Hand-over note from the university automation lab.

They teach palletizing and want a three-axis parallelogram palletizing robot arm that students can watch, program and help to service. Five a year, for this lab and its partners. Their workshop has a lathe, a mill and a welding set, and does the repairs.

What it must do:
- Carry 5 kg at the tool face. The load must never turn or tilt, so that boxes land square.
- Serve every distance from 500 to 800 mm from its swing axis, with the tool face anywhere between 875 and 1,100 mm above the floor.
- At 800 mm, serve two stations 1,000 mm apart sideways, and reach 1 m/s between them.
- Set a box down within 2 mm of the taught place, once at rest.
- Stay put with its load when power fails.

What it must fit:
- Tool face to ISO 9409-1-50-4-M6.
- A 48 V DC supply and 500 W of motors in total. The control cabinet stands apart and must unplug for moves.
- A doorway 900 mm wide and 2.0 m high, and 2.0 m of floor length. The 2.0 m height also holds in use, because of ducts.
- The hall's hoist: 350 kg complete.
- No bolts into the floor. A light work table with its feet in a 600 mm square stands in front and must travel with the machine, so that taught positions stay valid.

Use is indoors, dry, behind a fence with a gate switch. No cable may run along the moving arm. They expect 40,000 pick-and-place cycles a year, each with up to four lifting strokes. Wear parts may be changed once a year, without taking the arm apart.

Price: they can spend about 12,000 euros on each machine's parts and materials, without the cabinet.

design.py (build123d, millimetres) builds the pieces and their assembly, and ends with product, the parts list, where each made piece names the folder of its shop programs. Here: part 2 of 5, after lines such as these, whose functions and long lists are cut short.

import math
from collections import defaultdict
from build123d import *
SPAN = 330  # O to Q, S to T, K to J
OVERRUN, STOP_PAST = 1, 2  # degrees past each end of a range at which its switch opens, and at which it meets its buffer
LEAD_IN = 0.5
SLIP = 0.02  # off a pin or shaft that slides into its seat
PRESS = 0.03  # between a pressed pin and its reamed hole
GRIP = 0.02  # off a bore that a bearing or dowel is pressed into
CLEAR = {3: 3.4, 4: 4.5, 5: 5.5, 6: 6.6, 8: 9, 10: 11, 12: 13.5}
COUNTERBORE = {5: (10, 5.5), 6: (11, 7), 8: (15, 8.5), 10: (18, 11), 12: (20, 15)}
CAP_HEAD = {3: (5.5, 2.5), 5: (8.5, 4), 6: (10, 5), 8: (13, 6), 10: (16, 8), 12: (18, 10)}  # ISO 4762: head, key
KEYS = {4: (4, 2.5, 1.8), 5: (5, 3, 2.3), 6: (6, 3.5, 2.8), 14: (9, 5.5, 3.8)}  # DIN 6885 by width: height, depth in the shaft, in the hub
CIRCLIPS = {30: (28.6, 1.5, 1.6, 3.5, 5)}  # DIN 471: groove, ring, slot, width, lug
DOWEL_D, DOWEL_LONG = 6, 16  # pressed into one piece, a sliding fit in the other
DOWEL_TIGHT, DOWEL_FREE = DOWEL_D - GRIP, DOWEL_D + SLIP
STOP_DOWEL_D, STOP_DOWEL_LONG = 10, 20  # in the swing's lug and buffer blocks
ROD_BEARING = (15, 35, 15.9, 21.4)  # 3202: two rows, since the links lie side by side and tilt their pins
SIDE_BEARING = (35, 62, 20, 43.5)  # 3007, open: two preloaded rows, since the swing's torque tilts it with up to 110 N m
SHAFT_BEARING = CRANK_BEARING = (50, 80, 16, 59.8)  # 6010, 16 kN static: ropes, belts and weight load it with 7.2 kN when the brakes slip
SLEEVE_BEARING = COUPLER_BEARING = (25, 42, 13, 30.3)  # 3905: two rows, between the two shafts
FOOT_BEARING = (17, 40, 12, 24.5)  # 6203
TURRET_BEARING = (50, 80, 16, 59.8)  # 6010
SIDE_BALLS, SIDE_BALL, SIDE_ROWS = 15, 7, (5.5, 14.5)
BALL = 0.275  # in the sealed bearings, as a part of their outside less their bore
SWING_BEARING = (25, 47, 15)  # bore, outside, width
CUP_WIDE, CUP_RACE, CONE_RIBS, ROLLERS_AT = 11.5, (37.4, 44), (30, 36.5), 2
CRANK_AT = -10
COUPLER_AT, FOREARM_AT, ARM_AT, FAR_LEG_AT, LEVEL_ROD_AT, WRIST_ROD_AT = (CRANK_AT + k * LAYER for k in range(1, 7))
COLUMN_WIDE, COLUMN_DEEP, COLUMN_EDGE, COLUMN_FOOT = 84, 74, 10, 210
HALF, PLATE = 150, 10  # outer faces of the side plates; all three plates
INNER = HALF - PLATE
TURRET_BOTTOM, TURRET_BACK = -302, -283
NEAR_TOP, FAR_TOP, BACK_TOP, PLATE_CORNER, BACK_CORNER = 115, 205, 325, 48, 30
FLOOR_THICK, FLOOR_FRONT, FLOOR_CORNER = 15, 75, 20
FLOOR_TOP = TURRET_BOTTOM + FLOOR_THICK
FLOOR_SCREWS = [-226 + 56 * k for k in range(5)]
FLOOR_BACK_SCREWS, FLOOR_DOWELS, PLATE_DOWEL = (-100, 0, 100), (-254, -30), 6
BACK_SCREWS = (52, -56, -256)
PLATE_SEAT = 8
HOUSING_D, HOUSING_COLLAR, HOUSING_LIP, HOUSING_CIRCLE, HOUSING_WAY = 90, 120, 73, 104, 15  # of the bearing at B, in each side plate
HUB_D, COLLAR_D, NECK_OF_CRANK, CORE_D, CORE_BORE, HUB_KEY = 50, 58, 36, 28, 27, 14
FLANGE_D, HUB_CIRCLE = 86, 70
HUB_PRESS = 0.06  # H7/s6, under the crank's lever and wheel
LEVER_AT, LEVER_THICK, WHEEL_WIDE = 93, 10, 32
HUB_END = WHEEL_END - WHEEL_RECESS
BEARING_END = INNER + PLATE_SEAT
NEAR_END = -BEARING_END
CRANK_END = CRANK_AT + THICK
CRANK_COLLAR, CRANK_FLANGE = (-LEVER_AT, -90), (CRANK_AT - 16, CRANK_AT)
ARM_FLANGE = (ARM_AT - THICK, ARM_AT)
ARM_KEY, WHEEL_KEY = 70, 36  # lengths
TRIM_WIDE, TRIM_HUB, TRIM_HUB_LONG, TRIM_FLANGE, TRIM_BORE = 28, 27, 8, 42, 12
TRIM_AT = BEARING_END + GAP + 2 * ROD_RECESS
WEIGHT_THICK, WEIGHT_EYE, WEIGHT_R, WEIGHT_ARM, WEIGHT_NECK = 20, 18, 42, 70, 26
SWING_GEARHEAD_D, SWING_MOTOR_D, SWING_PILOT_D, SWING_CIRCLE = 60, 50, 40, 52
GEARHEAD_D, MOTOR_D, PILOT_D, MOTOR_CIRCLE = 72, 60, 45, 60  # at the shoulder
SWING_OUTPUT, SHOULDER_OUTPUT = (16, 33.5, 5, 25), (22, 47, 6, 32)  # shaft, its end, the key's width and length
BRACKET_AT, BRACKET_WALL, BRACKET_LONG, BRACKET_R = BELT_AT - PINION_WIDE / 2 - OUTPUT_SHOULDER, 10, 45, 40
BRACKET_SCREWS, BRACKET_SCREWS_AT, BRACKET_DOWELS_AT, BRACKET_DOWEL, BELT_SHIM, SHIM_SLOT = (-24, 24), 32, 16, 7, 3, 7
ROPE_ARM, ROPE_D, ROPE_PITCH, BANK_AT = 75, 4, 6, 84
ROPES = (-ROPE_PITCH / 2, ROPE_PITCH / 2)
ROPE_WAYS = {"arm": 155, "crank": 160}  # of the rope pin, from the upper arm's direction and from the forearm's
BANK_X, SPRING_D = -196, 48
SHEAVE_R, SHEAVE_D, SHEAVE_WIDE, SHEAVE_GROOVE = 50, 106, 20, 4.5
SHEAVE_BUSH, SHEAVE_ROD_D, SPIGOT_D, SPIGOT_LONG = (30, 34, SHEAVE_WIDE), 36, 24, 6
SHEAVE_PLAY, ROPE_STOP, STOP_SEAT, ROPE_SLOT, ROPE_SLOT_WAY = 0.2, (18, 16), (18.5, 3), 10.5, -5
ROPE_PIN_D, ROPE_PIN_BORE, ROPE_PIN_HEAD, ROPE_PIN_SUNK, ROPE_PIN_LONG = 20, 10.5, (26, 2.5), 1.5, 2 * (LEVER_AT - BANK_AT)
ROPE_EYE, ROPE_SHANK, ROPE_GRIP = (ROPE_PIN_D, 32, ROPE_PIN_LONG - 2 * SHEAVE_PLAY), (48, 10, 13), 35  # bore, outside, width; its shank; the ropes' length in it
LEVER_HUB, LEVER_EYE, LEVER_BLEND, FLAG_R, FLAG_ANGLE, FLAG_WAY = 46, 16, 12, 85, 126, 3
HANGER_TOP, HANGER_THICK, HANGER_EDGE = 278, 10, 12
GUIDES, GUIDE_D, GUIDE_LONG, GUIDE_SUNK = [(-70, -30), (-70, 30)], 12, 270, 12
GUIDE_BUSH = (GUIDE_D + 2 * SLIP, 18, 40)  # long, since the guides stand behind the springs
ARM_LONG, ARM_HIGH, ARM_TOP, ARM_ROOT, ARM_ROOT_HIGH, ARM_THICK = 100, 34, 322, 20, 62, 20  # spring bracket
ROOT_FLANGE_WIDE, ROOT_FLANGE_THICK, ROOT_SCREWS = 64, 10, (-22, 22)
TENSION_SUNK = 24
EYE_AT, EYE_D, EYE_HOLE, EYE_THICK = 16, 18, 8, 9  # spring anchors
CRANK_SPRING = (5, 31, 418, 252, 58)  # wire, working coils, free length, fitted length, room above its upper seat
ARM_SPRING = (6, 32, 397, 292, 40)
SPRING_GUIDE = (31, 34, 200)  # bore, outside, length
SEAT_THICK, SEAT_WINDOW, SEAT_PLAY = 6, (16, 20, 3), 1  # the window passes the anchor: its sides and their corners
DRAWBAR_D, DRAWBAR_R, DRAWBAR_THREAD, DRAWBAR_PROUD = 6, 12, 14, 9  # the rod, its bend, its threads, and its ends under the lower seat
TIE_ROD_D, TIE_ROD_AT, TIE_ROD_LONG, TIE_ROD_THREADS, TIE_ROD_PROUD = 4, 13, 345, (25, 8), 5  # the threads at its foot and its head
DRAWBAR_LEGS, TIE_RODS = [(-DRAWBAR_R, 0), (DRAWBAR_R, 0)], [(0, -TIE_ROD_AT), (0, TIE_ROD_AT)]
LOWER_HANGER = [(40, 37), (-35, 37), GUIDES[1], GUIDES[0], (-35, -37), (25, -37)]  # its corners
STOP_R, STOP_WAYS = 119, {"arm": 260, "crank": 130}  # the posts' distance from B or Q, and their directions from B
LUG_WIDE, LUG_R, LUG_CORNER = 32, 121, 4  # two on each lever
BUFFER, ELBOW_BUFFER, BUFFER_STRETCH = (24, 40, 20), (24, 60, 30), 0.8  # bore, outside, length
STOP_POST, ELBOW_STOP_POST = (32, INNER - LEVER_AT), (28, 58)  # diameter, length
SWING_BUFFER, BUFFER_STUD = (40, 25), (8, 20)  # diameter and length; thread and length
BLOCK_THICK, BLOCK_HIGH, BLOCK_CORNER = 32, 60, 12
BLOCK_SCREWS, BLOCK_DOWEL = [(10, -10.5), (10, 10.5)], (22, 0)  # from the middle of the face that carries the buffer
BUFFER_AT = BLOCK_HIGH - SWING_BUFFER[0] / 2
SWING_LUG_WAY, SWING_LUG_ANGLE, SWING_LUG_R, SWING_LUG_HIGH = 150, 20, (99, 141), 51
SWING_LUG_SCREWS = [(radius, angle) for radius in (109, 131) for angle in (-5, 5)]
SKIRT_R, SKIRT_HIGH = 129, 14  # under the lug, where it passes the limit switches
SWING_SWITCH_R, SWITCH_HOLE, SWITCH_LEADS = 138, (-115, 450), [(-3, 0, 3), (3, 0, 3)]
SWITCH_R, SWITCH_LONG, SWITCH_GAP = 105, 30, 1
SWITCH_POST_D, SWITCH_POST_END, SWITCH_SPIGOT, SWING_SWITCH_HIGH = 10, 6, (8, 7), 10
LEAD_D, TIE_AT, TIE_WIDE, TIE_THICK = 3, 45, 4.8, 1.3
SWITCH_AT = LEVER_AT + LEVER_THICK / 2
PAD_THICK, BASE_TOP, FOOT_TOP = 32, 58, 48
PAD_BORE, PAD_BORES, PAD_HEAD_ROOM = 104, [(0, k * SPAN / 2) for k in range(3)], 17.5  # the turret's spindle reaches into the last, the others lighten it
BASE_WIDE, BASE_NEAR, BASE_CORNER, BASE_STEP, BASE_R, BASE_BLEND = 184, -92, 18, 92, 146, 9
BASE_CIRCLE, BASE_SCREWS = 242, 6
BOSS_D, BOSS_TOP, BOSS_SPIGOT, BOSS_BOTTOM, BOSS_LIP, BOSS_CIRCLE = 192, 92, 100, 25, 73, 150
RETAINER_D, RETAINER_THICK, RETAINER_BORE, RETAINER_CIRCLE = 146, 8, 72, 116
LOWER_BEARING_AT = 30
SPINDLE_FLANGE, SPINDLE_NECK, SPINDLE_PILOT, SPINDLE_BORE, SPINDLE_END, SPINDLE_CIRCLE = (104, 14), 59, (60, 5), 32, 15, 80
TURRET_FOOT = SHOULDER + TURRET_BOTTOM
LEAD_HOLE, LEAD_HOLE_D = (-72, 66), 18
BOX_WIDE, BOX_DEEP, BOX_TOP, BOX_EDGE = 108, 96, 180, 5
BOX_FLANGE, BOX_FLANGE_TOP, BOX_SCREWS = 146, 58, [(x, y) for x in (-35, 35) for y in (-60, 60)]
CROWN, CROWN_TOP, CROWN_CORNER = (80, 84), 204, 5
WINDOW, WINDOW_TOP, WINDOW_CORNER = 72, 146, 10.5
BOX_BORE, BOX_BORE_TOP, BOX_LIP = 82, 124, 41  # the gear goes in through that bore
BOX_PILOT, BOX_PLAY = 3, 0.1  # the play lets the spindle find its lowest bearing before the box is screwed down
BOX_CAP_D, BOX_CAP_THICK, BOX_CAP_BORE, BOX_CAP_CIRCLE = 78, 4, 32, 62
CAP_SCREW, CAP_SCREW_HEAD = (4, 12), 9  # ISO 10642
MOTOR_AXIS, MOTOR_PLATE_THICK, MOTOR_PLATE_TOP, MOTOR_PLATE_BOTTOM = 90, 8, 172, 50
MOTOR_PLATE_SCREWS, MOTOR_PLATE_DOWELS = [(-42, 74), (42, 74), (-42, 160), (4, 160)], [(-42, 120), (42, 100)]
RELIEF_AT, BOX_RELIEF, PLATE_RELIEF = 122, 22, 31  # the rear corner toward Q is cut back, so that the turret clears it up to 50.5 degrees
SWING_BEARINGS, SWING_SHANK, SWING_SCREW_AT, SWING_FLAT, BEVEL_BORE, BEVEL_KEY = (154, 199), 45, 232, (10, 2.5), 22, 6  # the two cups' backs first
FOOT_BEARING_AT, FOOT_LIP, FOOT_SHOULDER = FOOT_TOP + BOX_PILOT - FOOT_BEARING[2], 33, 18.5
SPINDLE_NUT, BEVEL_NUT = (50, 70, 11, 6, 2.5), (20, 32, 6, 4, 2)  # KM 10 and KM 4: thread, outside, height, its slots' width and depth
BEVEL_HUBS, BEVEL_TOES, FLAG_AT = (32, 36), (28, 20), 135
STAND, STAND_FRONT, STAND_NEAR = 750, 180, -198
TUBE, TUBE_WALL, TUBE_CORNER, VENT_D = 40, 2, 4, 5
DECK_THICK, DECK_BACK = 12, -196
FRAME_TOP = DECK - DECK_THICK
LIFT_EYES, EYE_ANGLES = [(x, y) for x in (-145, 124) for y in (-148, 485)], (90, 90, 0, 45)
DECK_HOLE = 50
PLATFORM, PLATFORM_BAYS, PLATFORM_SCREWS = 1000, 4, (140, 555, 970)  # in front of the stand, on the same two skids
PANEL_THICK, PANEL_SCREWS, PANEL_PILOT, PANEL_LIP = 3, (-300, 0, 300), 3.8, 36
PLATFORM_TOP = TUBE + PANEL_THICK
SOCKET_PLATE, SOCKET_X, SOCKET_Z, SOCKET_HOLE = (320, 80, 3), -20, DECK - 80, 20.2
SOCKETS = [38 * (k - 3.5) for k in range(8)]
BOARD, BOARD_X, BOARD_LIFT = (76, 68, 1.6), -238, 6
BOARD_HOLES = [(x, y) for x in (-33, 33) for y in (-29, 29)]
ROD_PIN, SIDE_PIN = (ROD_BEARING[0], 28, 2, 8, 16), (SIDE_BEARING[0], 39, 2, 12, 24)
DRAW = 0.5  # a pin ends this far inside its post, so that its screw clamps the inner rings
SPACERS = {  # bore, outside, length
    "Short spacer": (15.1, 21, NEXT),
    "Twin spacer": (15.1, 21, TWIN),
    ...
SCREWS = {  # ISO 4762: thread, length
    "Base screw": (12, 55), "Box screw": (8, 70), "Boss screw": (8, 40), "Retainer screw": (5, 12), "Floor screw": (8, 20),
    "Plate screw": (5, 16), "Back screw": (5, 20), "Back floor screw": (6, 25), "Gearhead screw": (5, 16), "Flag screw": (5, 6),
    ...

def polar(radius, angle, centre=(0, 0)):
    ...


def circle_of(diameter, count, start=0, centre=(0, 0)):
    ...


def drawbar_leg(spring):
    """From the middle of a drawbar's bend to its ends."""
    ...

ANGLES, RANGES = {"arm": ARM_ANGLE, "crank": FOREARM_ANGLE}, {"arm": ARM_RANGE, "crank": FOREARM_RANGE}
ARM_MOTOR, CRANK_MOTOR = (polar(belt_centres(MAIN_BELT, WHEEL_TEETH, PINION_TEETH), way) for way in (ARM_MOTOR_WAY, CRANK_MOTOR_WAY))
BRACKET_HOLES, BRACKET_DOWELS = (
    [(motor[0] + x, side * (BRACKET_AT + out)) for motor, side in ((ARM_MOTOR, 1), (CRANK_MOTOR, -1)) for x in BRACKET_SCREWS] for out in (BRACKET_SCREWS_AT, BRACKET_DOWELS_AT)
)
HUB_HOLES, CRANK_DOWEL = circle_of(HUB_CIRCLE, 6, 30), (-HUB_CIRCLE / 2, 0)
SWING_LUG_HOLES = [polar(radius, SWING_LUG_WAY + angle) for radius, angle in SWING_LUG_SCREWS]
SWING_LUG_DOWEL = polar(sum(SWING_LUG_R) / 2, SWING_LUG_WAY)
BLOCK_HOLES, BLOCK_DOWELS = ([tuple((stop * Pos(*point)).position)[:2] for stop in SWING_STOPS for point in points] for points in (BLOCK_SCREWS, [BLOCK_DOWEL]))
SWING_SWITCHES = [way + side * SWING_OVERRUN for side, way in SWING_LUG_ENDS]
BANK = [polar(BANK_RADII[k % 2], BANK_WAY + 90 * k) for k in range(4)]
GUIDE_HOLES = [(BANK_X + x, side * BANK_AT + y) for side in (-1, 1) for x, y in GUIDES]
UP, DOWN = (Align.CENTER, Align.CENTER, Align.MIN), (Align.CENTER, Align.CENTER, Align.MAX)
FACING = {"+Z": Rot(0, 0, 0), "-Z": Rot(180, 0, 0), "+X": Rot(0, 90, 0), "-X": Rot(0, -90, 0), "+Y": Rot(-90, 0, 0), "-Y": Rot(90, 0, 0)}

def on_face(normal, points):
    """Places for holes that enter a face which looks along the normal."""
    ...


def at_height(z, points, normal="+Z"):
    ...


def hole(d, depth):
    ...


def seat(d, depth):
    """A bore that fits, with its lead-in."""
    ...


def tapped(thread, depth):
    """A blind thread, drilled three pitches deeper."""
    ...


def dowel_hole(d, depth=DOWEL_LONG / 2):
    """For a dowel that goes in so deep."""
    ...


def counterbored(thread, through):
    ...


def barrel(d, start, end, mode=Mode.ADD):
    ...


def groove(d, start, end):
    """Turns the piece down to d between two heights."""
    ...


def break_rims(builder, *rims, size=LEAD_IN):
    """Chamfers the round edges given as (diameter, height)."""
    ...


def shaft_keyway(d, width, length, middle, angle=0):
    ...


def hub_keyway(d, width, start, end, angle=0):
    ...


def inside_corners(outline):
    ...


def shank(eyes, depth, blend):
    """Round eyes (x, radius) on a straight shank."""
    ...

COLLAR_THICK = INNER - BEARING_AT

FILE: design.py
def make_bearing_housing():
    """Holds the whole width of the bearing at B. Its collar bears on z = 0, the inside of a side plate.."""
    with BuildPart() as housing:
        barrel(HOUSING_COLLAR, 0, COLLAR_THICK)
        barrel(HOUSING_D - SLIP, -PLATE, 0)
        break_rims(housing, (HOUSING_COLLAR, COLLAR_THICK), (HOUSING_D - SLIP, -PLATE))
        with Locations((0, 0, COLLAR_THICK)):
            seat(SHAFT_BEARING[1] - GRIP, SHAFT_BEARING[2])
            hole(HOUSING_LIP, COLLAR_THICK + PLATE)
        with at_height(COLLAR_THICK, circle_of(HOUSING_CIRCLE, 4)):
            counterbored(5, COLLAR_THICK)
    return housing.part


BACK_SIDE_HOLES = [(side * (HALF - PLATE / 2), z) for side in (-1, 1) for z in BACK_SCREWS]
BACK_FLOOR_HOLES = [(y, TURRET_BOTTOM + FLOOR_THICK / 2) for y in FLOOR_BACK_SCREWS]
BACK_ARM_HOLES = [(side * BANK_AT + off, ARM_TOP - ARM_HIGH / 2) for side in (-1, 1) for off in ROOT_SCREWS]


def make_back_plate():
    with BuildPart() as plate:
        with BuildSketch() as outline:
            with Locations((0, TURRET_BOTTOM)):
                Rectangle(2 * HALF, BACK_TOP - TURRET_BOTTOM, align=(Align.CENTER, Align.MIN))
            fillet(outline.vertices().group_by(Axis.Y)[-1], BACK_CORNER)
        extrude(amount=PLATE)
        for d, points in ((CLEAR[5], BACK_SIDE_HOLES), (CLEAR[6], BACK_FLOOR_HOLES), (8, BACK_ARM_HOLES)):
            with at_height(PLATE, points):
                hole(d, PLATE)
    return plate.part


def make_turret_floor():
    with BuildPart() as floor:
        with BuildSketch() as outline:
            with Locations((TURRET_BACK, 0)):
                Rectangle(FLOOR_FRONT - TURRET_BACK, 2 * INNER, align=(Align.MIN, Align.CENTER))
            fillet(outline.vertices().group_by(Axis.X)[-1], FLOOR_CORNER / 2)
        extrude(amount=FLOOR_THICK)
        with on_face("-Z", [(0, 0, 0)]):
            seat(SPINDLE_PILOT[0], FLOOR_THICK)
        with at_height(FLOOR_THICK, circle_of(SPINDLE_CIRCLE, 6) + SWING_LUG_HOLES):
            counterbored(8, FLOOR_THICK)
        with at_height(0, [SWING_LUG_DOWEL], "-Z"):
            dowel_hole(STOP_DOWEL_D + SLIP, STOP_DOWEL_LONG / 2)
        with at_height(FLOOR_THICK, BRACKET_HOLES):
            hole(CLEAR[6], FLOOR_THICK)
        with at_height(FLOOR_THICK, BRACKET_DOWELS):
            dowel_hole(DOWEL_TIGHT, BRACKET_DOWEL)
        with at_height(FLOOR_THICK, GUIDE_HOLES):
            seat(GUIDE_D - PRESS, GUIDE_SUNK + 1)
        with at_height(FLOOR_THICK, [(BOARD_X + x, y) for x, y in BOARD_HOLES]):
            tapped(3, 9.5)
        for normal, y in (("-Y", -INNER), ("+Y", INNER)):
            with on_face(normal, [(x, y, FLOOR_THICK / 2) for x in FLOOR_SCREWS]):
                tapped(5, 13)
            with on_face(normal, [(x, y, FLOOR_THICK / 2) for x in FLOOR_DOWELS]):
                dowel_hole(DOWEL_TIGHT, DOWEL_LONG - PLATE_DOWEL)
        with on_face("-X", [(TURRET_BACK, y, FLOOR_THICK / 2) for y in FLOOR_BACK_SCREWS]):
            tapped(6, 17)
    return floor.part


def motor_bracket(motor):
    """About the motor's axis."""
    foot = FLOOR_TOP + BELT_SHIM - motor[1]
    with BuildPart() as bracket:
        with BuildSketch():
            Circle(BRACKET_R)
            Rectangle(2 * BRACKET_R, -foot, align=(Align.CENTER, Align.MAX))
        extrude(amount=BRACKET_WALL)
        with Locations((-BRACKET_R, foot, 0)):
            Box(2 * BRACKET_R, BRACKET_WALL, BRACKET_LONG, align=Align.MIN)
        with on_face("-Z", [(0, 0, 0)]):
            seat(PILOT_D, BRACKET_WALL)
        with at_height(BRACKET_WALL, circle_of(MOTOR_CIRCLE, 4, 45)):
            counterbored(5, BRACKET_WALL)
        with on_face("-Y", [(x, foot, BRACKET_SCREWS_AT) for x in BRACKET_SCREWS]):
            hole(6, BRACKET_WALL)
        with on_face("-Y", [(x, foot, BRACKET_DOWELS_AT) for x in BRACKET_SCREWS]):
            seat(DOWEL_FREE, BRACKET_WALL)
    return bracket.part


def make_belt_shim():
    """Slides in under a motor's bracket."""
    with BuildPart() as shim:
        with BuildSketch():
            Rectangle(2 * BRACKET_R, BRACKET_LONG, align=(Align.CENTER, Align.MIN))
            with Locations(*[(x, BRACKET_LONG) for x in BRACKET_SCREWS]):
                SlotCenterToCenter(2 * (BRACKET_LONG - BRACKET_DOWELS_AT), SHIM_SLOT, rotation=90, mode=Mode.SUBTRACT)
        extrude(amount=BELT_SHIM)
    return shim.part


def make_arm_motor_bracket():
    return motor_bracket(ARM_MOTOR)


def make_crank_motor_bracket():
    return motor_bracket(CRANK_MOTOR)


ARM_SHAFT_END = TRIM_AT + TRIM_WIDE
CRANK_END_BEARING = CRANK_END - COUPLER_BEARING[2]
ARM_KEY_AT, WHEEL_KEY_AT = (ARM_AT + HUB_END) / 2, -LEVER_AT - WHEEL_KEY / 2
TRIM_KEY = 20
TRIM_KEY_AT = ARM_SHAFT_END - 2 - TRIM_KEY / 2


def make_arm_shaft():
    """Runs right through the turret."""
    journal, hub = SLEEVE_BEARING[0] - SLIP, HUB_D - SLIP
    with BuildPart() as shaft:
        barrel(journal, NEAR_END, TRIM_AT)
        barrel(CORE_D, CRANK_END, ARM_FLANGE[0])
        barrel(FLANGE_D, *ARM_FLANGE)
        barrel(hub, ARM_AT, BEARING_END)
        barrel(TRIM_BORE - SLIP, TRIM_AT, ARM_SHAFT_END)
        break_rims(shaft, (journal, NEAR_END), (journal, TRIM_AT), (hub, BEARING_END), (TRIM_BORE - SLIP, ARM_SHAFT_END))
        shaft_keyway(HUB_D, HUB_KEY, ARM_KEY, ARM_KEY_AT)
        shaft_keyway(TRIM_BORE, 4, TRIM_KEY, TRIM_KEY_AT)
        with at_height(ARM_AT, HUB_HOLES):
            hole(8, ARM_FLANGE[1] - ARM_FLANGE[0])
    return shaft.part


def make_crank_shaft():
    """Hollow, round the arm shaft."""
    hub = HUB_D - SLIP
    seats = ((SLEEVE_BEARING, NEAR_END, 1), (COUPLER_BEARING, CRANK_END, -1))
    with BuildPart() as shaft:
        barrel(hub, NEAR_END, CRANK_END)
        barrel(HUB_D + HUB_PRESS, -HUB_END, -LEVER_AT)
        barrel(COLLAR_D, CRANK_COLLAR[0], CRANK_FLANGE[0])
        barrel(FLANGE_D, *CRANK_FLANGE)
        groove(NECK_OF_CRANK, CRANK_COLLAR[1], CRANK_FLANGE[0] - 1)
        barrel(CORE_BORE, NEAR_END, CRANK_END, Mode.SUBTRACT)
        for (_, outside, wide, _), end, way in seats:
            barrel(outside - GRIP, end, end + way * wide, Mode.SUBTRACT)
            barrel(outside - 4, end, end + way * (wide + 1), Mode.SUBTRACT)  # relief for the inner ring
        break_rims(shaft, *[(d, end) for size, end, _ in seats for d in (hub, size[1] - GRIP)])
        shaft_keyway(HUB_D, HUB_KEY, WHEEL_KEY, WHEEL_KEY_AT)
        with at_height(CRANK_AT, HUB_HOLES):
            hole(8, CRANK_FLANGE[1] - CRANK_FLANGE[0])
        with at_height(CRANK_AT, [CRANK_DOWEL]):
            dowel_hole(DOWEL_TIGHT)
    return shaft.part


TRIM_START = INNER + PLATE_SEAT - ROD_BEARING[2]
TRIM_END = TRIM_AT + TRIM_WIDE + WEIGHT_THICK - DRAW
WEIGHT_KEY = 40
WEIGHT_KEY_AT = TRIM_AT + 2 + WEIGHT_KEY / 2


def make_trim_shaft():
    """Carries the trim weight outside the far plate."""
    d, head, high = ROD_PIN[:3]
    with BuildPart() as shaft:
        barrel(head, TRIM_START - high, TRIM_START)
        barrel(d - SLIP, TRIM_START, TRIM_AT - DRAW)
        barrel(TRIM_BORE - SLIP, TRIM_AT - DRAW, TRIM_END)
        break_rims(shaft, (head, TRIM_START - high), (d - SLIP, TRIM_AT - DRAW), (TRIM_BORE - SLIP, TRIM_END))
        shaft_keyway(TRIM_BORE, 4, WEIGHT_KEY, WEIGHT_KEY_AT)
        with Locations((0, 0, TRIM_END)):
            tapped(5, 12)
    return shaft.part


def make_trim_weight():
    """Turns with the upper arm on the third belt, for the last 0.6 N m of the balance."""
    with BuildPart() as weight:
        extrude(shank([(0, WEIGHT_EYE), (WEIGHT_ARM, WEIGHT_R)], WEIGHT_NECK, LEVER_BLEND), amount=WEIGHT_THICK, dir=(0, 0, 1))
        with Locations((0, 0, WEIGHT_THICK)):
            seat(TRIM_BORE, WEIGHT_THICK)
        hub_keyway(TRIM_BORE, 4, 0, WEIGHT_THICK)
    return weight.part


# ================================================================ Balancer
def lever(axis, screw_d):
    """Its keyway is on +x. It carries the rope pin and two lugs that meet the buffer."""
    (low, high), aside = RANGES[axis], STOP_PAST + math.degrees(math.asin((LUG_WIDE + BUFFER[1]) / 2 / STOP_R))
    pin = ROPE_WAYS[axis] - 180
    with BuildPart() as piece:
        with BuildSketch() as outline:
            Circle(LEVER_HUB)
            with Locations(*[Rot(0, 0, STOP_WAYS[axis] - 180 - angle) for angle in (high + aside, low - aside)]):
                RectangleRounded(LUG_R, LUG_WIDE, LUG_CORNER, align=(Align.MIN, Align.CENTER))
            SlotCenterPoint(polar(ROPE_ARM / 2, pin), polar(ROPE_ARM, pin), 2 * LEVER_EYE)
            with BuildLine():
                rim = CenterArc((0, 0), FLAG_R, 180 + FLAG_WAY - FLAG_ANGLE / 2, FLAG_ANGLE)
                Polyline(rim @ 1, (0, 0), rim @ 0)
            make_face()
            fillet(inside_corners(outline), 2)
        extrude(amount=LEVER_THICK)
        inside = (LEVER_THICK, "+Z") if axis == "arm" else (0, "-Z")
        with at_height(inside[0], [(0, 0)], inside[1]):
            seat(HUB_D, LEVER_THICK)
        with at_height(inside[0], [polar(ROPE_ARM, pin)], inside[1]):
            seat(ROPE_PIN_D, ROPE_PIN_SUNK)
            hole(SCREWS["Rope pin screw"][0], LEVER_THICK)
        hub_keyway(HUB_D, HUB_KEY, 0, LEVER_THICK)
        with at_height(LEVER_THICK, HUB_HOLES):
            hole(screw_d, LEVER_THICK)
    return piece.part


def make_balance_lever():
    return lever("arm", CLEAR[8])


def make_crank_lever():
    return lever("crank", 8)


def make_rope_pin():
    """The ropes' eye turns on it. An M10 screw draws its foot into the lever with 25 kN, which keeps that joint shut up to 80 N m, against 36 N m from the ropes.."""
    head, top, d = ROPE_PIN_HEAD[0], ROPE_PIN_LONG + ROPE_PIN_HEAD[1], ROPE_PIN_D - 2 * SLIP
    with BuildPart() as pin:
        barrel(head, ROPE_PIN_LONG, top)
        barrel(d, -ROPE_PIN_SUNK, ROPE_PIN_LONG)
        barrel(ROPE_PIN_BORE, -ROPE_PIN_SUNK, top, Mode.SUBTRACT)
        break_rims(pin, (head, top), (d, -ROPE_PIN_SUNK), size=0.3)
    return pin.part


SHEAVE_SEAT = (BANK_AT - SHEAVE_WIDE / 2 - SHEAVE_PLAY, BANK_AT + SHEAVE_WIDE / 2 + SHEAVE_PLAY)


def make_sheave_rod():
    """Pressed into the far plate."""
    d, end = SHEAVE_BUSH[0], INNER + SPIGOT_LONG
    with BuildPart() as rod:
        barrel(SHEAVE_ROD_D, -SHEAVE_SEAT[0], SHEAVE_SEAT[0])
        barrel(d - 2 * SLIP, -INNER, INNER)
        for side, spigot in ((-1, SPIGOT_D - SLIP), (1, SPIGOT_D + PRESS)):
            barrel(spigot, 0, side * end)
            groove(CIRCLIPS[d][0], side * SHEAVE_SEAT[1], side * (SHEAVE_SEAT[1] + CIRCLIPS[d][2]))
            break_rims(rod, (d - 2 * SLIP, side * INNER), (spigot, side * end))
    return rod.part


def make_sheave():
    floor = SHEAVE_R - ROPE_D / 2
    with BuildPart() as sheave:
        barrel(SHEAVE_D, 0, SHEAVE_WIDE)
        barrel(SHEAVE_BUSH[1], 0, SHEAVE_WIDE, Mode.SUBTRACT)
        with BuildSketch(Plane.XZ):
            with Locations(*[(floor + SHEAVE_R / 2, SHEAVE_WIDE / 2 + off) for off in ROPES]):
                SlotOverall(SHEAVE_R, SHEAVE_GROOVE)
        revolve(axis=Axis.Z, mode=Mode.SUBTRACT)
        break_rims(sheave, *[(d, z) for d in (SHEAVE_D, SHEAVE_BUSH[1]) for z in (0, SHEAVE_WIDE)])
    return sheave.part


def make_spring_bracket():
    """Its root is x = 0, its top y = 0."""
    with BuildPart() as bracket:
        with BuildSketch() as outline:
            Rectangle(ARM_LONG, ARM_HIGH, align=(Align.MIN, Align.MAX))
            Rectangle(ARM_ROOT, ARM_ROOT_HIGH, align=(Align.MIN, Align.MAX))
            fillet(inside_corners(outline), 10.5)
            fillet(outline.vertices().group_by(Axis.X)[-1], 8)
        extrude(amount=ARM_THICK)
        with Locations((0, 0, ARM_THICK / 2)):
            Box(ROOT_FLANGE_THICK, ARM_HIGH, ROOT_FLANGE_WIDE, align=(Align.MIN, Align.MAX, Align.CENTER))
        with on_face("+X", [(ROOT_FLANGE_THICK, -ARM_HIGH / 2, ARM_THICK / 2 + off) for off in ROOT_SCREWS]):
            hole(CLEAR[8], ROOT_FLANGE_THICK)
        with on_face("+Y", [(BANK_X - TURRET_BACK, 0, ARM_THICK / 2)]):
            hole(CLEAR[8], ARM_HIGH)
            hole(COUNTERBORE[8][0], TENSION_SUNK)
    return bracket.part


def hanger_outline(corners):
    with BuildSketch() as outline:
        Polygon(*corners, align=None)
        offset(amount=HANGER_EDGE, kind=Kind.ARC)
    return outline.sketch


def make_upper_hanger():
    with BuildPart() as hanger:
        extrude(hanger_outline(BANK), amount=HANGER_THICK, dir=(0, 0, 1))
        with at_height(HANGER_THICK, [(0, 0), *BANK]):
            hole(8, HANGER_THICK)
    return hanger.part


def make_lower_hanger():
    """The ropes slip in through the slot, and their stop drops into the seat. If they go slack, it stops against the drawbars' ends.."""
    with BuildPart() as hanger:
        extrude(hanger_outline(LOWER_HANGER), amount=HANGER_THICK, dir=(0, 0, 1))
        with at_height(HANGER_THICK, BANK), Locations(*TIE_RODS):
            hole(CLEAR[TIE_ROD_D], HANGER_THICK)
        with at_height(HANGER_THICK, GUIDES):
            seat(GUIDE_BUSH[1], HANGER_THICK)
        with BuildSketch():
            SlotCenterPoint(polar(SPRING_D / 2, ROPE_SLOT_WAY), (0, 0), ROPE_SLOT)
        extrude(amount=HANGER_THICK, mode=Mode.SUBTRACT)
        with Locations((0, 0, HANGER_THICK)):
            hole(*STOP_SEAT)
    return hanger.part


def make_guide_rod():
    """Ground shafting, pressed into the floor, that keeps a spring bank from swinging as the turret turns.."""
    with BuildPart() as rod:
        barrel(GUIDE_D, -GUIDE_SUNK, GUIDE_LONG)
        break_rims(rod, (GUIDE_D, GUIDE_LONG), (GUIDE_D, -GUIDE_SUNK), size=1)
    return rod.part

def coil(wire, length):
    """Its ends are closed and ground, and it is shot-peened."""
    with BuildPart() as spring:
        barrel(SPRING_D, 0, length)
        barrel(SPRING_D - 2 * wire, 0, length, Mode.SUBTRACT)
    return spring.part


def make_arm_spring():
    return coil(ARM_SPRING[0], ARM_SPRING[3])


def make_crank_spring():
    return coil(CRANK_SPRING[0], CRANK_SPRING[3])


def drawbar(leg):
    """A long U-bolt, with its legs inside the coil."""
    with BuildPart() as bar:
        with BuildSketch():
            with Locations(DRAWBAR_LEGS[0]):
                Circle(DRAWBAR_D / 2)
        revolve(axis=Axis.Y, revolution_arc=180)
        with Locations(*DRAWBAR_LEGS):
            barrel(DRAWBAR_D, -leg, 0)
        chamfer(bar.edges().group_by(Axis.Z)[0], LEAD_IN)
    return bar.part


def make_arm_drawbar():
    return drawbar(drawbar_leg(ARM_SPRING))


def make_crank_drawbar():
    return drawbar(drawbar_leg(CRANK_SPRING))


def make_tie_rod():
    """Screwed into an upper seat, and held in the lower hanger between two nuts.."""
    with BuildPart() as rod:
        barrel(TIE_ROD_D, 0, TIE_ROD_LONG)
        break_rims(rod, (TIE_ROD_D, 0), (TIE_ROD_D, TIE_ROD_LONG))
    return rod.part


def make_spring_guide():
    """Stands on the lower seat, inside the coil.."""
    return make_ring(*SPRING_GUIDE)


def make_upper_spring_seat():
    """It rises over the drawbar's loop and the anchor as the spring lets go.."""
    with BuildPart() as disc:
        with BuildSketch():
            Circle(SPRING_D / 2)
            RectangleRounded(*SEAT_WINDOW, mode=Mode.SUBTRACT)
            SlotCenterToCenter(2 * DRAWBAR_R, DRAWBAR_D + 2 * SEAT_PLAY, mode=Mode.SUBTRACT)
        extrude(amount=SEAT_THICK)
        with at_height(SEAT_THICK, TIE_RODS):
            hole(TIE_ROD_D, SEAT_THICK)
    return disc.part


def make_lower_spring_seat():
    """It lies on the drawbar's nuts, and the tie rods run through it.."""
    with BuildPart() as disc:
        barrel(SPRING_D, 0, SEAT_THICK)
        with at_height(SEAT_THICK, DRAWBAR_LEGS + TIE_RODS):
            hole(CLEAR[DRAWBAR_D], SEAT_THICK)
    return disc.part


def switch_post(high):
    """Holds a switch so high above z = 0.."""
    d, length = SWITCH_SPIGOT
    with BuildPart() as post:
        barrel(SWITCH_POST_D, 0, high + SWITCH_POST_END)
        barrel(d + PRESS, -length, 0)
        break_rims(post, (SWITCH_POST_D, high + SWITCH_POST_END), (d + PRESS, -length))
        with on_face("+X", [(SWITCH_POST_D / 2, 0, high)]):
            hole(5, SWITCH_POST_D)
    return post.part


def make_switch_post():
    return switch_post(INNER - SWITCH_AT)


def make_swing_switch_post():
    return switch_post(SWING_SWITCH_HIGH)


def stop_post(size, buffer):
    """Screwed down on z = 0."""
    d, length = size
    with BuildPart() as post:
        barrel(d, 0, length - buffer[2])
        barrel(buffer[0] + BUFFER_STRETCH, 0, length)
        break_rims(post, (buffer[0] + BUFFER_STRETCH, length), size=1)
        with Locations((0, 0, length)):
            counterbored(10, length)
    return post.part


def make_stop_post():
    return stop_post(STOP_POST, BUFFER)


def make_elbow_stop_post():
    return stop_post(ELBOW_STOP_POST, ELBOW_BUFFER)


def lug_sector(outside):
    with BuildSketch() as sector:
        with BuildLine():
            inner, outer = (CenterArc((0, 0), radius, -SWING_LUG_ANGLE / 2, SWING_LUG_ANGLE) for radius in (SWING_LUG_R[0], outside))
            for end in (0, 1):
                Line(inner @ end, outer @ end)
        make_face()
    return sector.sketch


def make_swing_lug():
    """About Q."""
    with BuildPart() as lug:
        extrude(lug_sector(SWING_LUG_R[1]), amount=SWING_LUG_HIGH, dir=(0, 0, -1))
        extrude(lug_sector(SKIRT_R), amount=SWING_LUG_HIGH + SKIRT_HIGH, dir=(0, 0, -1))
        with at_height(0, [polar(*screw) for screw in SWING_LUG_SCREWS]):
            tapped(8, 16)
        with Locations((sum(SWING_LUG_R) / 2, 0)):
            dowel_hole(STOP_DOWEL_D - GRIP, STOP_DOWEL_LONG / 2)
    return lug.part


def make_buffer_block():
    """Stands on the base, screwed from below."""
    with BuildPart() as block:
        Box(BLOCK_THICK, SWING_BUFFER[0], BLOCK_HIGH, align=(Align.MIN, Align.CENTER, Align.MIN))
        chamfer(block.edges().filter_by(Axis.Z).group_by(Axis.X)[-1], BLOCK_CORNER)
        with on_face("-X", [(0, 0, BUFFER_AT)]):
            hole(BUFFER_STUD[0], BLOCK_THICK)
        with at_height(0, BLOCK_SCREWS, "-Z"):
            tapped(10, 22)
        with at_height(0, [BLOCK_DOWEL], "-Z"):
            dowel_hole(STOP_DOWEL_D + SLIP, STOP_DOWEL_LONG / 2)
    return block.part


def make_brake_board():
    with BuildPart() as board:
        with BuildSketch():
            Rectangle(*BOARD[:2])
            with Locations(*BOARD_HOLES):
                Circle(3.2 / 2, mode=Mode.SUBTRACT)
        extrude(amount=BOARD[2])
    return board.part


# ================================================================ Base and swing: z is measured from the deck
BASE_HOLES, BOSS_HOLES = circle_of(BASE_CIRCLE, BASE_SCREWS, 0, (0, SPAN)), circle_of(BOSS_CIRCLE, 4, 45, (0, SPAN))


def base_outline():
    with BuildSketch() as outline:
        with Locations((0, BASE_NEAR)):
            Rectangle(BASE_WIDE, SPAN - BASE_NEAR, align=(Align.CENTER, Align.MIN))
        fillet(outline.vertices().group_by(Axis.Y)[0], BASE_CORNER)
        with Locations((0, SPAN)):
            Circle(BASE_R)
        fillet(inside_corners(outline), BASE_BLEND + 2)
    return outline.sketch


def make_foot_pad():
    with BuildPart() as pad:
        extrude(base_outline(), amount=PAD_THICK, dir=(0, 0, 1))
        for d, points in ((CLEAR[12], BASE_HOLES), (CLEAR[8], BOX_SCREWS), (PAD_HEAD_ROOM, BOSS_HOLES + BLOCK_HOLES), (LEAD_HOLE_D, [LEAD_HOLE]), (PAD_BORE, PAD_BORES)):
            with at_height(PAD_THICK, points):
                hole(d, PAD_THICK)
    return pad.part


def make_base():
    with BuildPart() as base:
        extrude(Pos(0, 0, PAD_THICK) * base_outline(), amount=BASE_TOP - PAD_THICK, dir=(0, 0, 1))
        with Locations((0, BASE_STEP, FOOT_TOP)):
            Box(BASE_WIDE, BASE_STEP - BASE_NEAR, BASE_TOP, align=(Align.CENTER, Align.MAX, Align.MIN), mode=Mode.SUBTRACT)
        barrel(BOX_BORE - BOX_PLAY, FOOT_TOP, FOOT_TOP + BOX_PILOT)  # centres the bevel box on O
        with Locations((0, 0, FOOT_TOP + BOX_PILOT)):  # the swing spindle's lowest bearing
            seat(FOOT_BEARING[1] - GRIP, FOOT_BEARING[2])
            hole(FOOT_LIP, BASE_TOP)
        with Locations((0, SPAN, BASE_TOP)):
            seat(BOSS_SPIGOT, BASE_TOP)
        with at_height(BASE_TOP, BLOCK_DOWELS):
            dowel_hole(STOP_DOWEL_D - GRIP, STOP_DOWEL_LONG / 2)
        with at_height(BASE_TOP, [polar(SWING_SWITCH_R, way, (0, SPAN)) for way in SWING_SWITCHES]):
            seat(SWITCH_SPIGOT[0], SWITCH_SPIGOT[1] + 1)
        with at_height(BASE_TOP, BASE_HOLES):
            counterbored(12, BASE_TOP)
        for d, points in ((CLEAR[8], BOX_SCREWS + BOSS_HOLES), (CLEAR[10], BLOCK_HOLES), (LEAD_HOLE_D, [LEAD_HOLE])):
            with at_height(BASE_TOP, points):
                hole(d, BASE_TOP)
    return base.part


def make_turret_boss():
    with BuildPart() as boss:
        barrel(BOSS_D, BASE_TOP, BOSS_TOP)
        barrel(BOSS_SPIGOT - 2 * SLIP, BOSS_BOTTOM, BASE_TOP)
        barrel(TURRET_BEARING[1], LOWER_BEARING_AT, BOSS_TOP, Mode.SUBTRACT)
        barrel(BOSS_LIP, BOSS_BOTTOM, BOSS_TOP, Mode.SUBTRACT)
        break_rims(boss, (BOSS_D, BOSS_TOP), (BOSS_SPIGOT - 2 * SLIP, BOSS_BOTTOM), (TURRET_BEARING[1], BOSS_TOP), size=1)
        with at_height(BASE_TOP, circle_of(BOSS_CIRCLE, 4, 45), "-Z"):
            tapped(8, 16)
        with at_height(BOSS_TOP, circle_of(RETAINER_CIRCLE, 4)):
            tapped(5, 11)
    return boss.part


def make_bearing_retainer():
    with BuildPart() as ring:
        barrel(RETAINER_D, 0, RETAINER_THICK)
        barrel(RETAINER_BORE, 0, RETAINER_THICK, Mode.SUBTRACT)
        with at_height(RETAINER_THICK, circle_of(RETAINER_CIRCLE, 4)):
            counterbored(5, RETAINER_THICK)
    return ring.part


def make_turret_spindle():
    """Hollow, for the turret's cables; it ends in M50 x 1.5 for a KM 10 nut."""
    journal, top = TURRET_BEARING[0], TURRET_FOOT + SPINDLE_PILOT[1]
    with BuildPart() as spindle:
        barrel(SPINDLE_PILOT[0] - 2 * SLIP, TURRET_FOOT, top)
        barrel(SPINDLE_FLANGE[0], TURRET_FOOT - SPINDLE_FLANGE[1], TURRET_FOOT)
        barrel(SPINDLE_NECK, BOSS_TOP, TURRET_FOOT)
        barrel(journal, SPINDLE_END, BOSS_TOP)
        groove(journal - 2.4, LOWER_BEARING_AT - 1, LOWER_BEARING_AT + 2)
        barrel(SPINDLE_BORE, SPINDLE_END, top, Mode.SUBTRACT)
        break_rims(spindle, (SPINDLE_PILOT[0] - 2 * SLIP, top), (journal, SPINDLE_END), (SPINDLE_BORE, top), (SPINDLE_BORE, SPINDLE_END), size=1)
        with at_height(TURRET_FOOT, circle_of(SPINDLE_CIRCLE, 6)):
            hole(8, SPINDLE_FLANGE[1])
    return spindle.part


BOX_CAP_HOLES = circle_of(BOX_CAP_CIRCLE, 4, 45)


def make_bevel_box():
    with BuildPart() as box:
        with Locations((0, 0, FOOT_TOP)):
            Box(BOX_WIDE, BOX_DEEP, BOX_TOP - FOOT_TOP, align=UP)
        fillet(box.edges().filter_by(Axis.X).group_by(Axis.Z)[-1], BOX_EDGE)
        with Locations((0, 0, FOOT_TOP)):
            Box(BOX_WIDE, BOX_FLANGE, BOX_FLANGE_TOP - FOOT_TOP, align=UP)
        with BuildSketch(Plane.XY.offset(BOX_TOP)):
            RectangleRounded(*CROWN, CROWN_CORNER)
        extrude(amount=CROWN_TOP - BOX_TOP)
        with BuildSketch(Plane.YZ):
            with Locations((0, (BOX_FLANGE_TOP + WINDOW_TOP) / 2)):
                RectangleRounded(WINDOW, WINDOW_TOP - BOX_FLANGE_TOP, WINDOW_CORNER)
        extrude(amount=BOX_WIDE, both=True, mode=Mode.SUBTRACT)
        with BuildSketch(Plane.XY.offset(RELIEF_AT)):
            with Locations((-BOX_WIDE / 2, BOX_DEEP / 2)):
                RegularPolygon(BOX_RELIEF, 4)
        extrude(amount=BOX_TOP - RELIEF_AT, mode=Mode.SUBTRACT)
        with Locations((0, 0, CROWN_TOP)):
            seat(SWING_BEARING[1], CROWN_TOP - SWING_BEARINGS[0])
            hole(BOX_LIP, CROWN_TOP - WINDOW_TOP)
        with at_height(CROWN_TOP, BOX_CAP_HOLES):
            tapped(CAP_SCREW[0], 10)
        with on_face("-Z", [(0, 0, FOOT_TOP)]):
            seat(BOX_BORE, BOX_BORE_TOP - FOOT_TOP)
        with at_height(BOX_FLANGE_TOP, BOX_SCREWS):
            hole(CLEAR[8], BOX_FLANGE_TOP - FOOT_TOP)
        with on_face("-X", [(-BOX_WIDE / 2, y, z) for y, z in MOTOR_PLATE_SCREWS]):
            tapped(5, 10)
        with on_face("-X", [(-BOX_WIDE / 2, y, z) for y, z in MOTOR_PLATE_DOWELS]):
            dowel_hole(DOWEL_FREE)
        with on_face("+Y", [(0, BOX_DEEP / 2, FLAG_AT)]):  # home switch
            hole(5, BOX_DEEP / 2)
    return box.part


def make_box_cap():
    """Lies on the bevel box's crown, at z = 0; its spigot holds the upper cup down."""
    spigot, end, sink = SWING_BEARING[1] - 0.1, SWING_BEARINGS[1] - CROWN_TOP, CAP_SCREW_HEAD - CLEAR[CAP_SCREW[0]]
    with BuildPart() as cap:
        barrel(BOX_CAP_D, 0, BOX_CAP_THICK)
        barrel(spigot, end, 0)
        barrel(BOX_LIP, end, 0, Mode.SUBTRACT)
        barrel(BOX_CAP_BORE, 0, BOX_CAP_THICK, Mode.SUBTRACT)
        break_rims(cap, (BOX_CAP_D, BOX_CAP_THICK), (spigot, end), (BOX_CAP_BORE, BOX_CAP_THICK))
        with at_height(BOX_CAP_THICK, BOX_CAP_HOLES):
            hole(CLEAR[CAP_SCREW[0]], BOX_CAP_THICK)
            Cone(CLEAR[CAP_SCREW[0]] / 2, CAP_SCREW_HEAD / 2, sink / 2, align=DOWN, mode=Mode.SUBTRACT)
    return cap.part


def make_motor_plate():
    """About the motor's axis; the gearhead bears on z = 0."""
    with BuildPart() as plate:
        with BuildSketch():
            with Locations((0, (MOTOR_PLATE_TOP + MOTOR_PLATE_BOTTOM) / 2 - MOTOR_AXIS)):
                RectangleRounded(BOX_DEEP, MOTOR_PLATE_TOP - MOTOR_PLATE_BOTTOM, BOX_EDGE)
            with Locations((BOX_DEEP / 2 - PLATE_RELIEF, RELIEF_AT - MOTOR_AXIS)):
                RectangleRounded(BOX_DEEP, BOX_DEEP, BOX_EDGE, align=Align.MIN, mode=Mode.SUBTRACT)
        extrude(amount=MOTOR_PLATE_THICK)
        with on_face("-Z", [(0, 0, 0)]):
            seat(SWING_PILOT_D, MOTOR_PLATE_THICK)
        with at_height(MOTOR_PLATE_THICK, circle_of(SWING_CIRCLE, 4, 45) + [(y, z - MOTOR_AXIS) for y, z in MOTOR_PLATE_SCREWS]):
            hole(CLEAR[5], MOTOR_PLATE_THICK)
        with at_height(0, [(y, z - MOTOR_AXIS) for y, z in MOTOR_PLATE_DOWELS], "-Z"):
            seat(DOWEL_TIGHT, MOTOR_PLATE_THICK)
    return plate.part


GEAR_TOE = MOTOR_AXIS + BEVEL_TOES[1]
SWING_THREAD = (GEAR_TOE - BEVEL_NUT[2] - 3, GEAR_TOE + 2.5)
BEVEL_KEY_LONG, BEVEL_KEY_AT = 25, FLAG_AT + 2


def make_swing_spindle():
    """Pressed into the side column, with a flat for its set screw. It runs in bearings on both sides of the gear."""
    d, top, foot = SWING_BEARING[0], COLUMN_FOOT + SWING_SHANK, FOOT_BEARING[0] - SLIP
    with BuildPart() as spindle:
        barrel(d + PRESS, COLUMN_FOOT, top)
        barrel(SPACERS["Swing inner spacer"][1], SWING_BEARINGS[1], COLUMN_FOOT)
        barrel(d - SLIP, SWING_BEARINGS[0] + DRAW, COLUMN_FOOT)
        barrel(BEVEL_BORE - SLIP, SWING_THREAD[1], COLUMN_FOOT)
        barrel(BEVEL_NUT[0], *SWING_THREAD)
        groove(BEVEL_NUT[0] - 1.6, GEAR_TOE, SWING_THREAD[1])
        barrel(foot, FOOT_BEARING_AT, SWING_THREAD[0])
        barrel(FOOT_SHOULDER, FOOT_TOP + BOX_PILOT + DRAW, SWING_THREAD[0])
        with Locations((0, 0, SWING_THREAD[0])):
            Cone(FOOT_SHOULDER / 2, BEVEL_NUT[0] / 2, (BEVEL_NUT[0] - FOOT_SHOULDER) / 2, align=DOWN)
        break_rims(spindle, (d + PRESS, top), (d - SLIP, SWING_BEARINGS[0] + DRAW), (foot, FOOT_BEARING_AT))
        shaft_keyway(BEVEL_BORE, BEVEL_KEY, BEVEL_KEY_LONG, BEVEL_KEY_AT)
        with on_face("+X", [(d, 0, SWING_SCREW_AT)]):
            hole(SWING_FLAT[0], d / 2 + SWING_FLAT[1])
    return spindle.part


# ================================================================ Stand
def tube(length, screws=(), side="-Y"):
    """Along x, about its middle, with pilot holes for a tread plate's screws."""
    with BuildSketch(Plane.YZ) as section:
        RectangleRounded(TUBE, TUBE, TUBE_CORNER)
        RectangleRounded(TUBE - 2 * TUBE_WALL, TUBE - 2 * TUBE_WALL, TUBE_CORNER - TUBE_WALL, mode=Mode.SUBTRACT)
    extrude(section.sketch, amount=length / 2, both=True)
    for x in screws:
        with Locations(Pos(x, 0, 0) * FACING[side] * Pos(0, 0, TUBE / 2)):
            hole(PANEL_PILOT, TUBE_WALL)


def closed_tube(length, screws=()):
    """Welding shuts both its ends, so it has a vent."""
    tube(length, screws)
    with on_face("-Z", [(length / 2 - 2 * TUBE, 0, -TUBE / 2)]):
        hole(VENT_D, TUBE_WALL)


def rail(screws=()):
    """Mitred at both ends; its -y face is outside."""
    with BuildPart() as piece:
        closed_tube(STAND, screws)
        with BuildSketch():
            Trapezoid(STAND, TUBE, 45)
        extrude(amount=TUBE, both=True, mode=Mode.INTERSECT)
    return piece.part


def make_stand_rail():
    return rail()


def make_front_rail():
    return rail(PANEL_SCREWS)


def make_skid():
    """Runs under the stand and the platform, so that the robot can't tip forward at full reach."""
    with BuildPart() as skid:
        tube(STAND + PLATFORM, [(STAND - PLATFORM) / 2 + x for x in PLATFORM_SCREWS], "+Z")
    return skid.part


def make_corner_leg():
    with BuildPart() as leg:
        closed_tube(FRAME_TOP - 2 * TUBE)
    return leg.part


def make_middle_leg():
    with BuildPart() as leg:
        closed_tube(FRAME_TOP - 3 * TUBE)
    return leg.part


def make_cross_bearer():
    """Under the deck, under the platform, and low between the rear legs."""
    with BuildPart() as bearer:
        closed_tube(STAND - 2 * TUBE)
    return bearer.part


def make_panel_bearer():
    """Low between the front legs.."""
    with BuildPart() as bearer:
        closed_tube(STAND - 2 * TUBE, PANEL_SCREWS)
    return bearer.part


def make_deck():
    """Its top is z = 0."""
    with BuildPart() as deck:
        with Locations((DECK_BACK, STAND_NEAR, 0)):
            Box(STAND_FRONT - DECK_BACK, STAND, DECK_THICK, align=(Align.MIN, Align.MIN, Align.MAX))
        for d, points in ((12, BASE_HOLES + LIFT_EYES), (8, BOX_SCREWS), (LEAD_HOLE_D, [LEAD_HOLE, SWITCH_HOLE]), (DECK_HOLE, [(0, SPAN)])):
            with at_height(0, points):
                hole(d, DECK_THICK)
    return deck.part


def make_socket_plate():
    with BuildPart() as plate:
        with BuildSketch():
            with Locations((0, SOCKET_PLATE[1] / 4)):
                RectangleRounded(*SOCKET_PLATE[:2], 5)
            with Locations(*[(x, 0) for x in SOCKETS]):
                Circle(SOCKET_HOLE / 2, mode=Mode.SUBTRACT)
        extrude(amount=SOCKET_PLATE[2])
    return plate.part


# ================================================================ Bought parts
def hexagon(across, start, end, mode=Mode.ADD):
    with BuildSketch(Plane.XY.offset(start)) as flats:
        RegularPolygon(across / 2, 6, major_radius=False)
    extrude(flats.sketch, amount=end - start, mode=mode)


def make_cap_screw(thread, length):
    head, key = CAP_HEAD[thread]
    with BuildPart() as screw:
        barrel(head, 0, thread)
        barrel(thread, -length, 0)
        break_rims(screw, (head, thread), size=thread / 10)
        break_rims(screw, (thread, -length), size=min(0.6, 0.12 * thread))
        hexagon(key, 0.45 * thread, thread, Mode.SUBTRACT)
    return screw.part


def make_countersunk_screw(thread, length):
    with BuildPart() as screw:
        Cone(thread / 2, 1.12 * thread, 0.62 * thread, align=DOWN)
        barrel(thread, -length, 0)
        break_rims(screw, (thread, -length), size=thread / 10)
        hexagon(2.5, -1.8, 0, Mode.SUBTRACT)
    return screw.part


def make_set_screw(thread, length):
    with BuildPart() as screw:
        barrel(thread, -length, 0)
        break_rims(screw, (thread, -length), size=0.6)
        hexagon(thread / 2, -thread / 2, 0, Mode.SUBTRACT)
    return screw.part


def make_tapping_screw():
    with BuildPart() as screw:
        barrel(9.1, 0, 3.6)
        break_rims(screw, (9.1, 3.6), size=1.5)
        barrel(4.8, -9.2, 0)
        with Locations((0, 0, -9.2)):
            Cone(0.5, 2.4, 3.8, align=DOWN)
        hexagon(3, 1.8, 3.6, Mode.SUBTRACT)
    return screw.part


def make_nut(thread, across, high):
    with BuildPart() as nut:
        hexagon(across, 0, high)
        barrel(thread, 0, high, Mode.SUBTRACT)
    return nut.part


def make_ring(bore, outside, length):
    """A washer, bush or sleeve."""
    with BuildPart() as ring:
        barrel(outside, 0, length)
        barrel(bore, 0, length, Mode.SUBTRACT)
    return ring.part


def make_lock_nut(thread, outside, high, slot, deep):
    with BuildPart() as nut:
        barrel(outside, 0, high)
        barrel(thread, 0, high, Mode.SUBTRACT)
        break_rims(nut, (outside, high), size=0.4 * high)
        with PolarLocations(outside / 2, 4):
            Box(2 * deep, slot, high, align=UP, mode=Mode.SUBTRACT)
    return nut.part


def make_dowel(d, length):
    with BuildPart() as dowel:
        barrel(d, 0, length)
        break_rims(dowel, (d, 0), (d, length), size=d / 10)
    return dowel.part


def make_swing_buffer():
    """Its bonded steel plate bears on z = 0."""
    with BuildPart() as buffer:
        barrel(SWING_BUFFER[0], 0, SWING_BUFFER[1])
        barrel(BUFFER_STUD[0], -BUFFER_STUD[1], 0)
        break_rims(buffer, (SWING_BUFFER[0], SWING_BUFFER[1]), (BUFFER_STUD[0], -BUFFER_STUD[1]), size=0.6)
    return buffer.part


def make_rope_eye():
    """About its pin, with the ropes leaving along x."""
    bore, outside, wide = ROPE_EYE
    with BuildPart() as eye:
        Box(*ROPE_SHANK, align=(Align.MIN, Align.CENTER, Align.CENTER))
        Cylinder(outside / 2, wide)
        Cylinder(bore / 2, wide, mode=Mode.SUBTRACT)
        with on_face("+X", [(ROPE_SHANK[0], 0, off) for off in ROPES]):
            hole(ROPE_D, ROPE_GRIP)
    return eye.part


def make_rope_stop():
    d, length = ROPE_STOP
    with BuildPart() as stop:
        barrel(d, 0, length)
        with at_height(length, [(0, off) for off in ROPES]):
            hole(ROPE_D, length)
    return stop.part


def make_key(width, length):
    with BuildPart() as key:
        with BuildSketch():
            SlotOverall(length, width)
        extrude(amount=KEYS[width][0])
    return key.part


KEY_SIZES = {"Arm key": (HUB_KEY, ARM_KEY), "Wheel key": (HUB_KEY, WHEEL_KEY), "Trim key": (4, TRIM_KEY), "Weight key": (4, WEIGHT_KEY), "Bevel key": (BEVEL_KEY, BEVEL_KEY_LONG),
             "Pinion key": SWING_OUTPUT[2:], "Pulley key": SHOULDER_OUTPUT[2:]}


def make_circlip(size):
    """Sprung into its groove."""
    floor, thick, _, wide, lug = CIRCLIPS[size]
    with BuildPart() as clip:
        with BuildSketch():
            Circle(floor / 2 + 0.8 * wide)
            Circle(floor / 2, mode=Mode.SUBTRACT)
            with Locations(*[polar(floor / 2 + (lug + 0.4) / 2, 180 + side * 600 / size) for side in (-1, 1)]):
                Circle(lug / 2 - 0.4)
                Circle(1, mode=Mode.SUBTRACT)
            Rectangle(size, 0.8 * wide, align=(Align.MAX, Align.CENTER), mode=Mode.SUBTRACT)
        extrude(amount=thick)
    return clip.part


def ball_rows(bearing, rows, spare, mode):
    bore, outside, wide, _ = bearing
    ball = BALL * (outside - bore)
    with Locations(*[(0, 0, wide / 2 + (k - (rows - 1) / 2) * 1.2 * ball) for k in range(rows)]):
        Torus((bore + outside) / 4, ball / 2 + spare, mode=mode)


def make_inner_ring(bearing, rows=1):
    bore, _, wide, shoulder = bearing
    with BuildPart() as ring:
        add(make_ring(bore, shoulder, wide))
        ball_rows(bearing, rows, 0.02, Mode.SUBTRACT)
    return ring.part


def make_outer_ring(bearing, rows=1):
    """With its balls and seals."""
    bore, outside, wide, shoulder = bearing
    with BuildPart() as ring:
        barrel(outside, 0, wide)
        barrel(shoulder + 0.2, 0, wide, Mode.SUBTRACT)
        for start in (0, wide - 0.3):
            barrel(outside + bore - shoulder, start, start + 0.3, Mode.SUBTRACT)
        ball_rows(bearing, rows, 0, Mode.ADD)
    return ring.part


def make_open_inner_ring():
    bore, outside, wide, shoulder = SIDE_BEARING
    with BuildPart() as ring:
        add(make_ring(bore, shoulder, wide))
        with Locations(*[(0, 0, row) for row in SIDE_ROWS]):
            Torus((bore + outside) / 4, SIDE_BALL / 2 + 0.02, mode=Mode.SUBTRACT)
    return ring.part


def make_open_outer_ring():
    bore, outside, wide, shoulder = SIDE_BEARING
    circle = (bore + outside) / 2
    with BuildPart() as ring:
        barrel(outside, 0, wide)
        barrel(2 * circle - shoulder, 0, wide, Mode.SUBTRACT)
        for row in SIDE_ROWS:
            add(Pos(0, 0, row - 1) * make_ring(circle - 3, circle + 3, 2))
            with at_height(row, circle_of(circle, SIDE_BALLS)):
                Sphere(SIDE_BALL / 2)
    return ring.part


def make_taper_cup():
    """Its back is z = 0."""
    with BuildPart() as cup:
        barrel(SWING_BEARING[1], 0, CUP_WIDE)
        Cone(CUP_RACE[0] / 2, CUP_RACE[1] / 2, CUP_WIDE, align=UP, mode=Mode.SUBTRACT)
    return cup.part


def make_taper_cone():
    bore, _, wide = SWING_BEARING
    with BuildPart() as cone:
        Cone((CUP_RACE[0] - SLIP) / 2, (CUP_RACE[1] - SLIP) / 2, CUP_WIDE, align=UP)
        groove(CONE_RIBS[0], 0, ROLLERS_AT)
        barrel(CONE_RIBS[1], CUP_WIDE, wide)
        barrel(bore, 0, wide, Mode.SUBTRACT)
    return cone.part


def make_lifting_eye():
    """DIN 580 M12."""
    with BuildPart() as eye:
        barrel(12, -20.5, 0)
        barrel(30, 0, 4.5)
        with Locations((0, 0, 4.5)):
            Cone(14.7, 3.4, 5.5, align=UP)
        with on_face("-Y", [(0, 0, 26)]):
            Torus(21, 6)
    return eye.part


def make_drawbar_nut():
    """ISO 7040 M6, with its nylon insert."""
    with BuildPart() as nut:
        hexagon(10, 0, 5.2)
        barrel(9.4, 5.2, 7)
        barrel(DRAWBAR_D, 0, 7, Mode.SUBTRACT)
    return nut.part


def make_spring_anchor():
    with BuildPart() as anchor:
        barrel(8, -9, EYE_AT - EYE_HOLE / 2 - 1)
        hexagon(13, 0, 5)
        with on_face("+X", [(0, 0, EYE_AT)]):
            Cylinder(EYE_D / 2, EYE_THICK)
            Cylinder(EYE_HOLE / 2, EYE_THICK, mode=Mode.SUBTRACT)
    return anchor.part


def make_grommet(bore, leads):
    """Split rubber plug that grips the cables where they pass a hole."""
    with BuildPart() as grommet:
        barrel(bore + 0.3, -10, 0)
        barrel(bore + 5, 0, 1.5)
        for x, y, d in leads:
            with Locations((x, y, 1.5)):
                hole(d, 11.5)
    return grommet.part


def make_cable_tie():
    """Round a sheave rod and the two switch leads that lie beside it."""
    rod, leads = SHEAVE_ROD_D / 2, LEAD_D + 0.3
    lean = math.degrees(math.asin((rod - leads) / (rod + 1)))
    with BuildPart() as tie:
        with BuildSketch():
            for out, mode in ((TIE_THICK, Mode.ADD), (0, Mode.SUBTRACT)):
                Circle(rod + out, mode=mode)
                with Locations((0, -rod - 1)):
                    Circle(leads + out, mode=mode)
                flank = [polar(rod + out, -lean), polar(leads + out, -lean, (0, -rod - 1))]
                Polygon(*flank[::-1], *[(-x, y) for x, y in flank], align=None, mode=mode)
        extrude(amount=TIE_WIDE / 2, both=True)
        with Locations((0, rod + 0.3, 0)):
            Box(8, 5.3, 7.9, align=(Align.CENTER, Align.MIN, Align.CENTER))
    return tie.part


def make_tube_plug():
    """The tube's end is z = 0."""
    with BuildPart() as plug:
        for inset, start, long, mode in ((0, 0, 5, Mode.ADD), (TUBE_WALL, -13, 13, Mode.ADD), (TUBE_WALL + 2.8, -13, 13, Mode.SUBTRACT)):
            with BuildSketch(Plane.XY.offset(start)):
                RectangleRounded(TUBE - 2 * inset, TUBE - 2 * inset, max(TUBE_CORNER - inset, 0.5))
            extrude(amount=long, mode=mode)
        fillet(plug.faces().sort_by(Axis.Z)[-1].edges(), 2)
    return plug.part


def make_switch():
    """Its sensing face is z = 0."""
    with BuildPart() as switch:
        barrel(5, 0, SWITCH_LONG - 3)
        barrel(4, 0, SWITCH_LONG)
    return switch.part


def make_socket(pins):
    """GX20: the plug comes from +z."""
    with BuildPart() as socket:
        barrel(20, -8.5, 13)
        barrel(24, -2.5, 0)
        barrel(17, 1, 13, Mode.SUBTRACT)
        with Locations((0, 8.5, 1)):  # the plug's key
            Box(2.2, 1.2, 12, align=UP, mode=Mode.SUBTRACT)
        with at_height(-13.5, circle_of(11, 7, 116) + [(0, 0)] if pins == 8 else circle_of(10, pins, 45)):
            Cylinder(0.75 if pins == 8 else 1.25, 24.5, align=UP)
    return socket.part


PANEL_HIGH = FRAME_TOP - PLATFORM_TOP
PANEL_HOLES = [(STAND / 2 + x, z - PLATFORM_TOP) for x in PANEL_SCREWS for z in (1.5 * TUBE, FRAME_TOP - TUBE / 2)]
PLATFORM_HOLES = [(x, y) for x in PLATFORM_SCREWS for y in (TUBE / 2, STAND - TUBE / 2)]
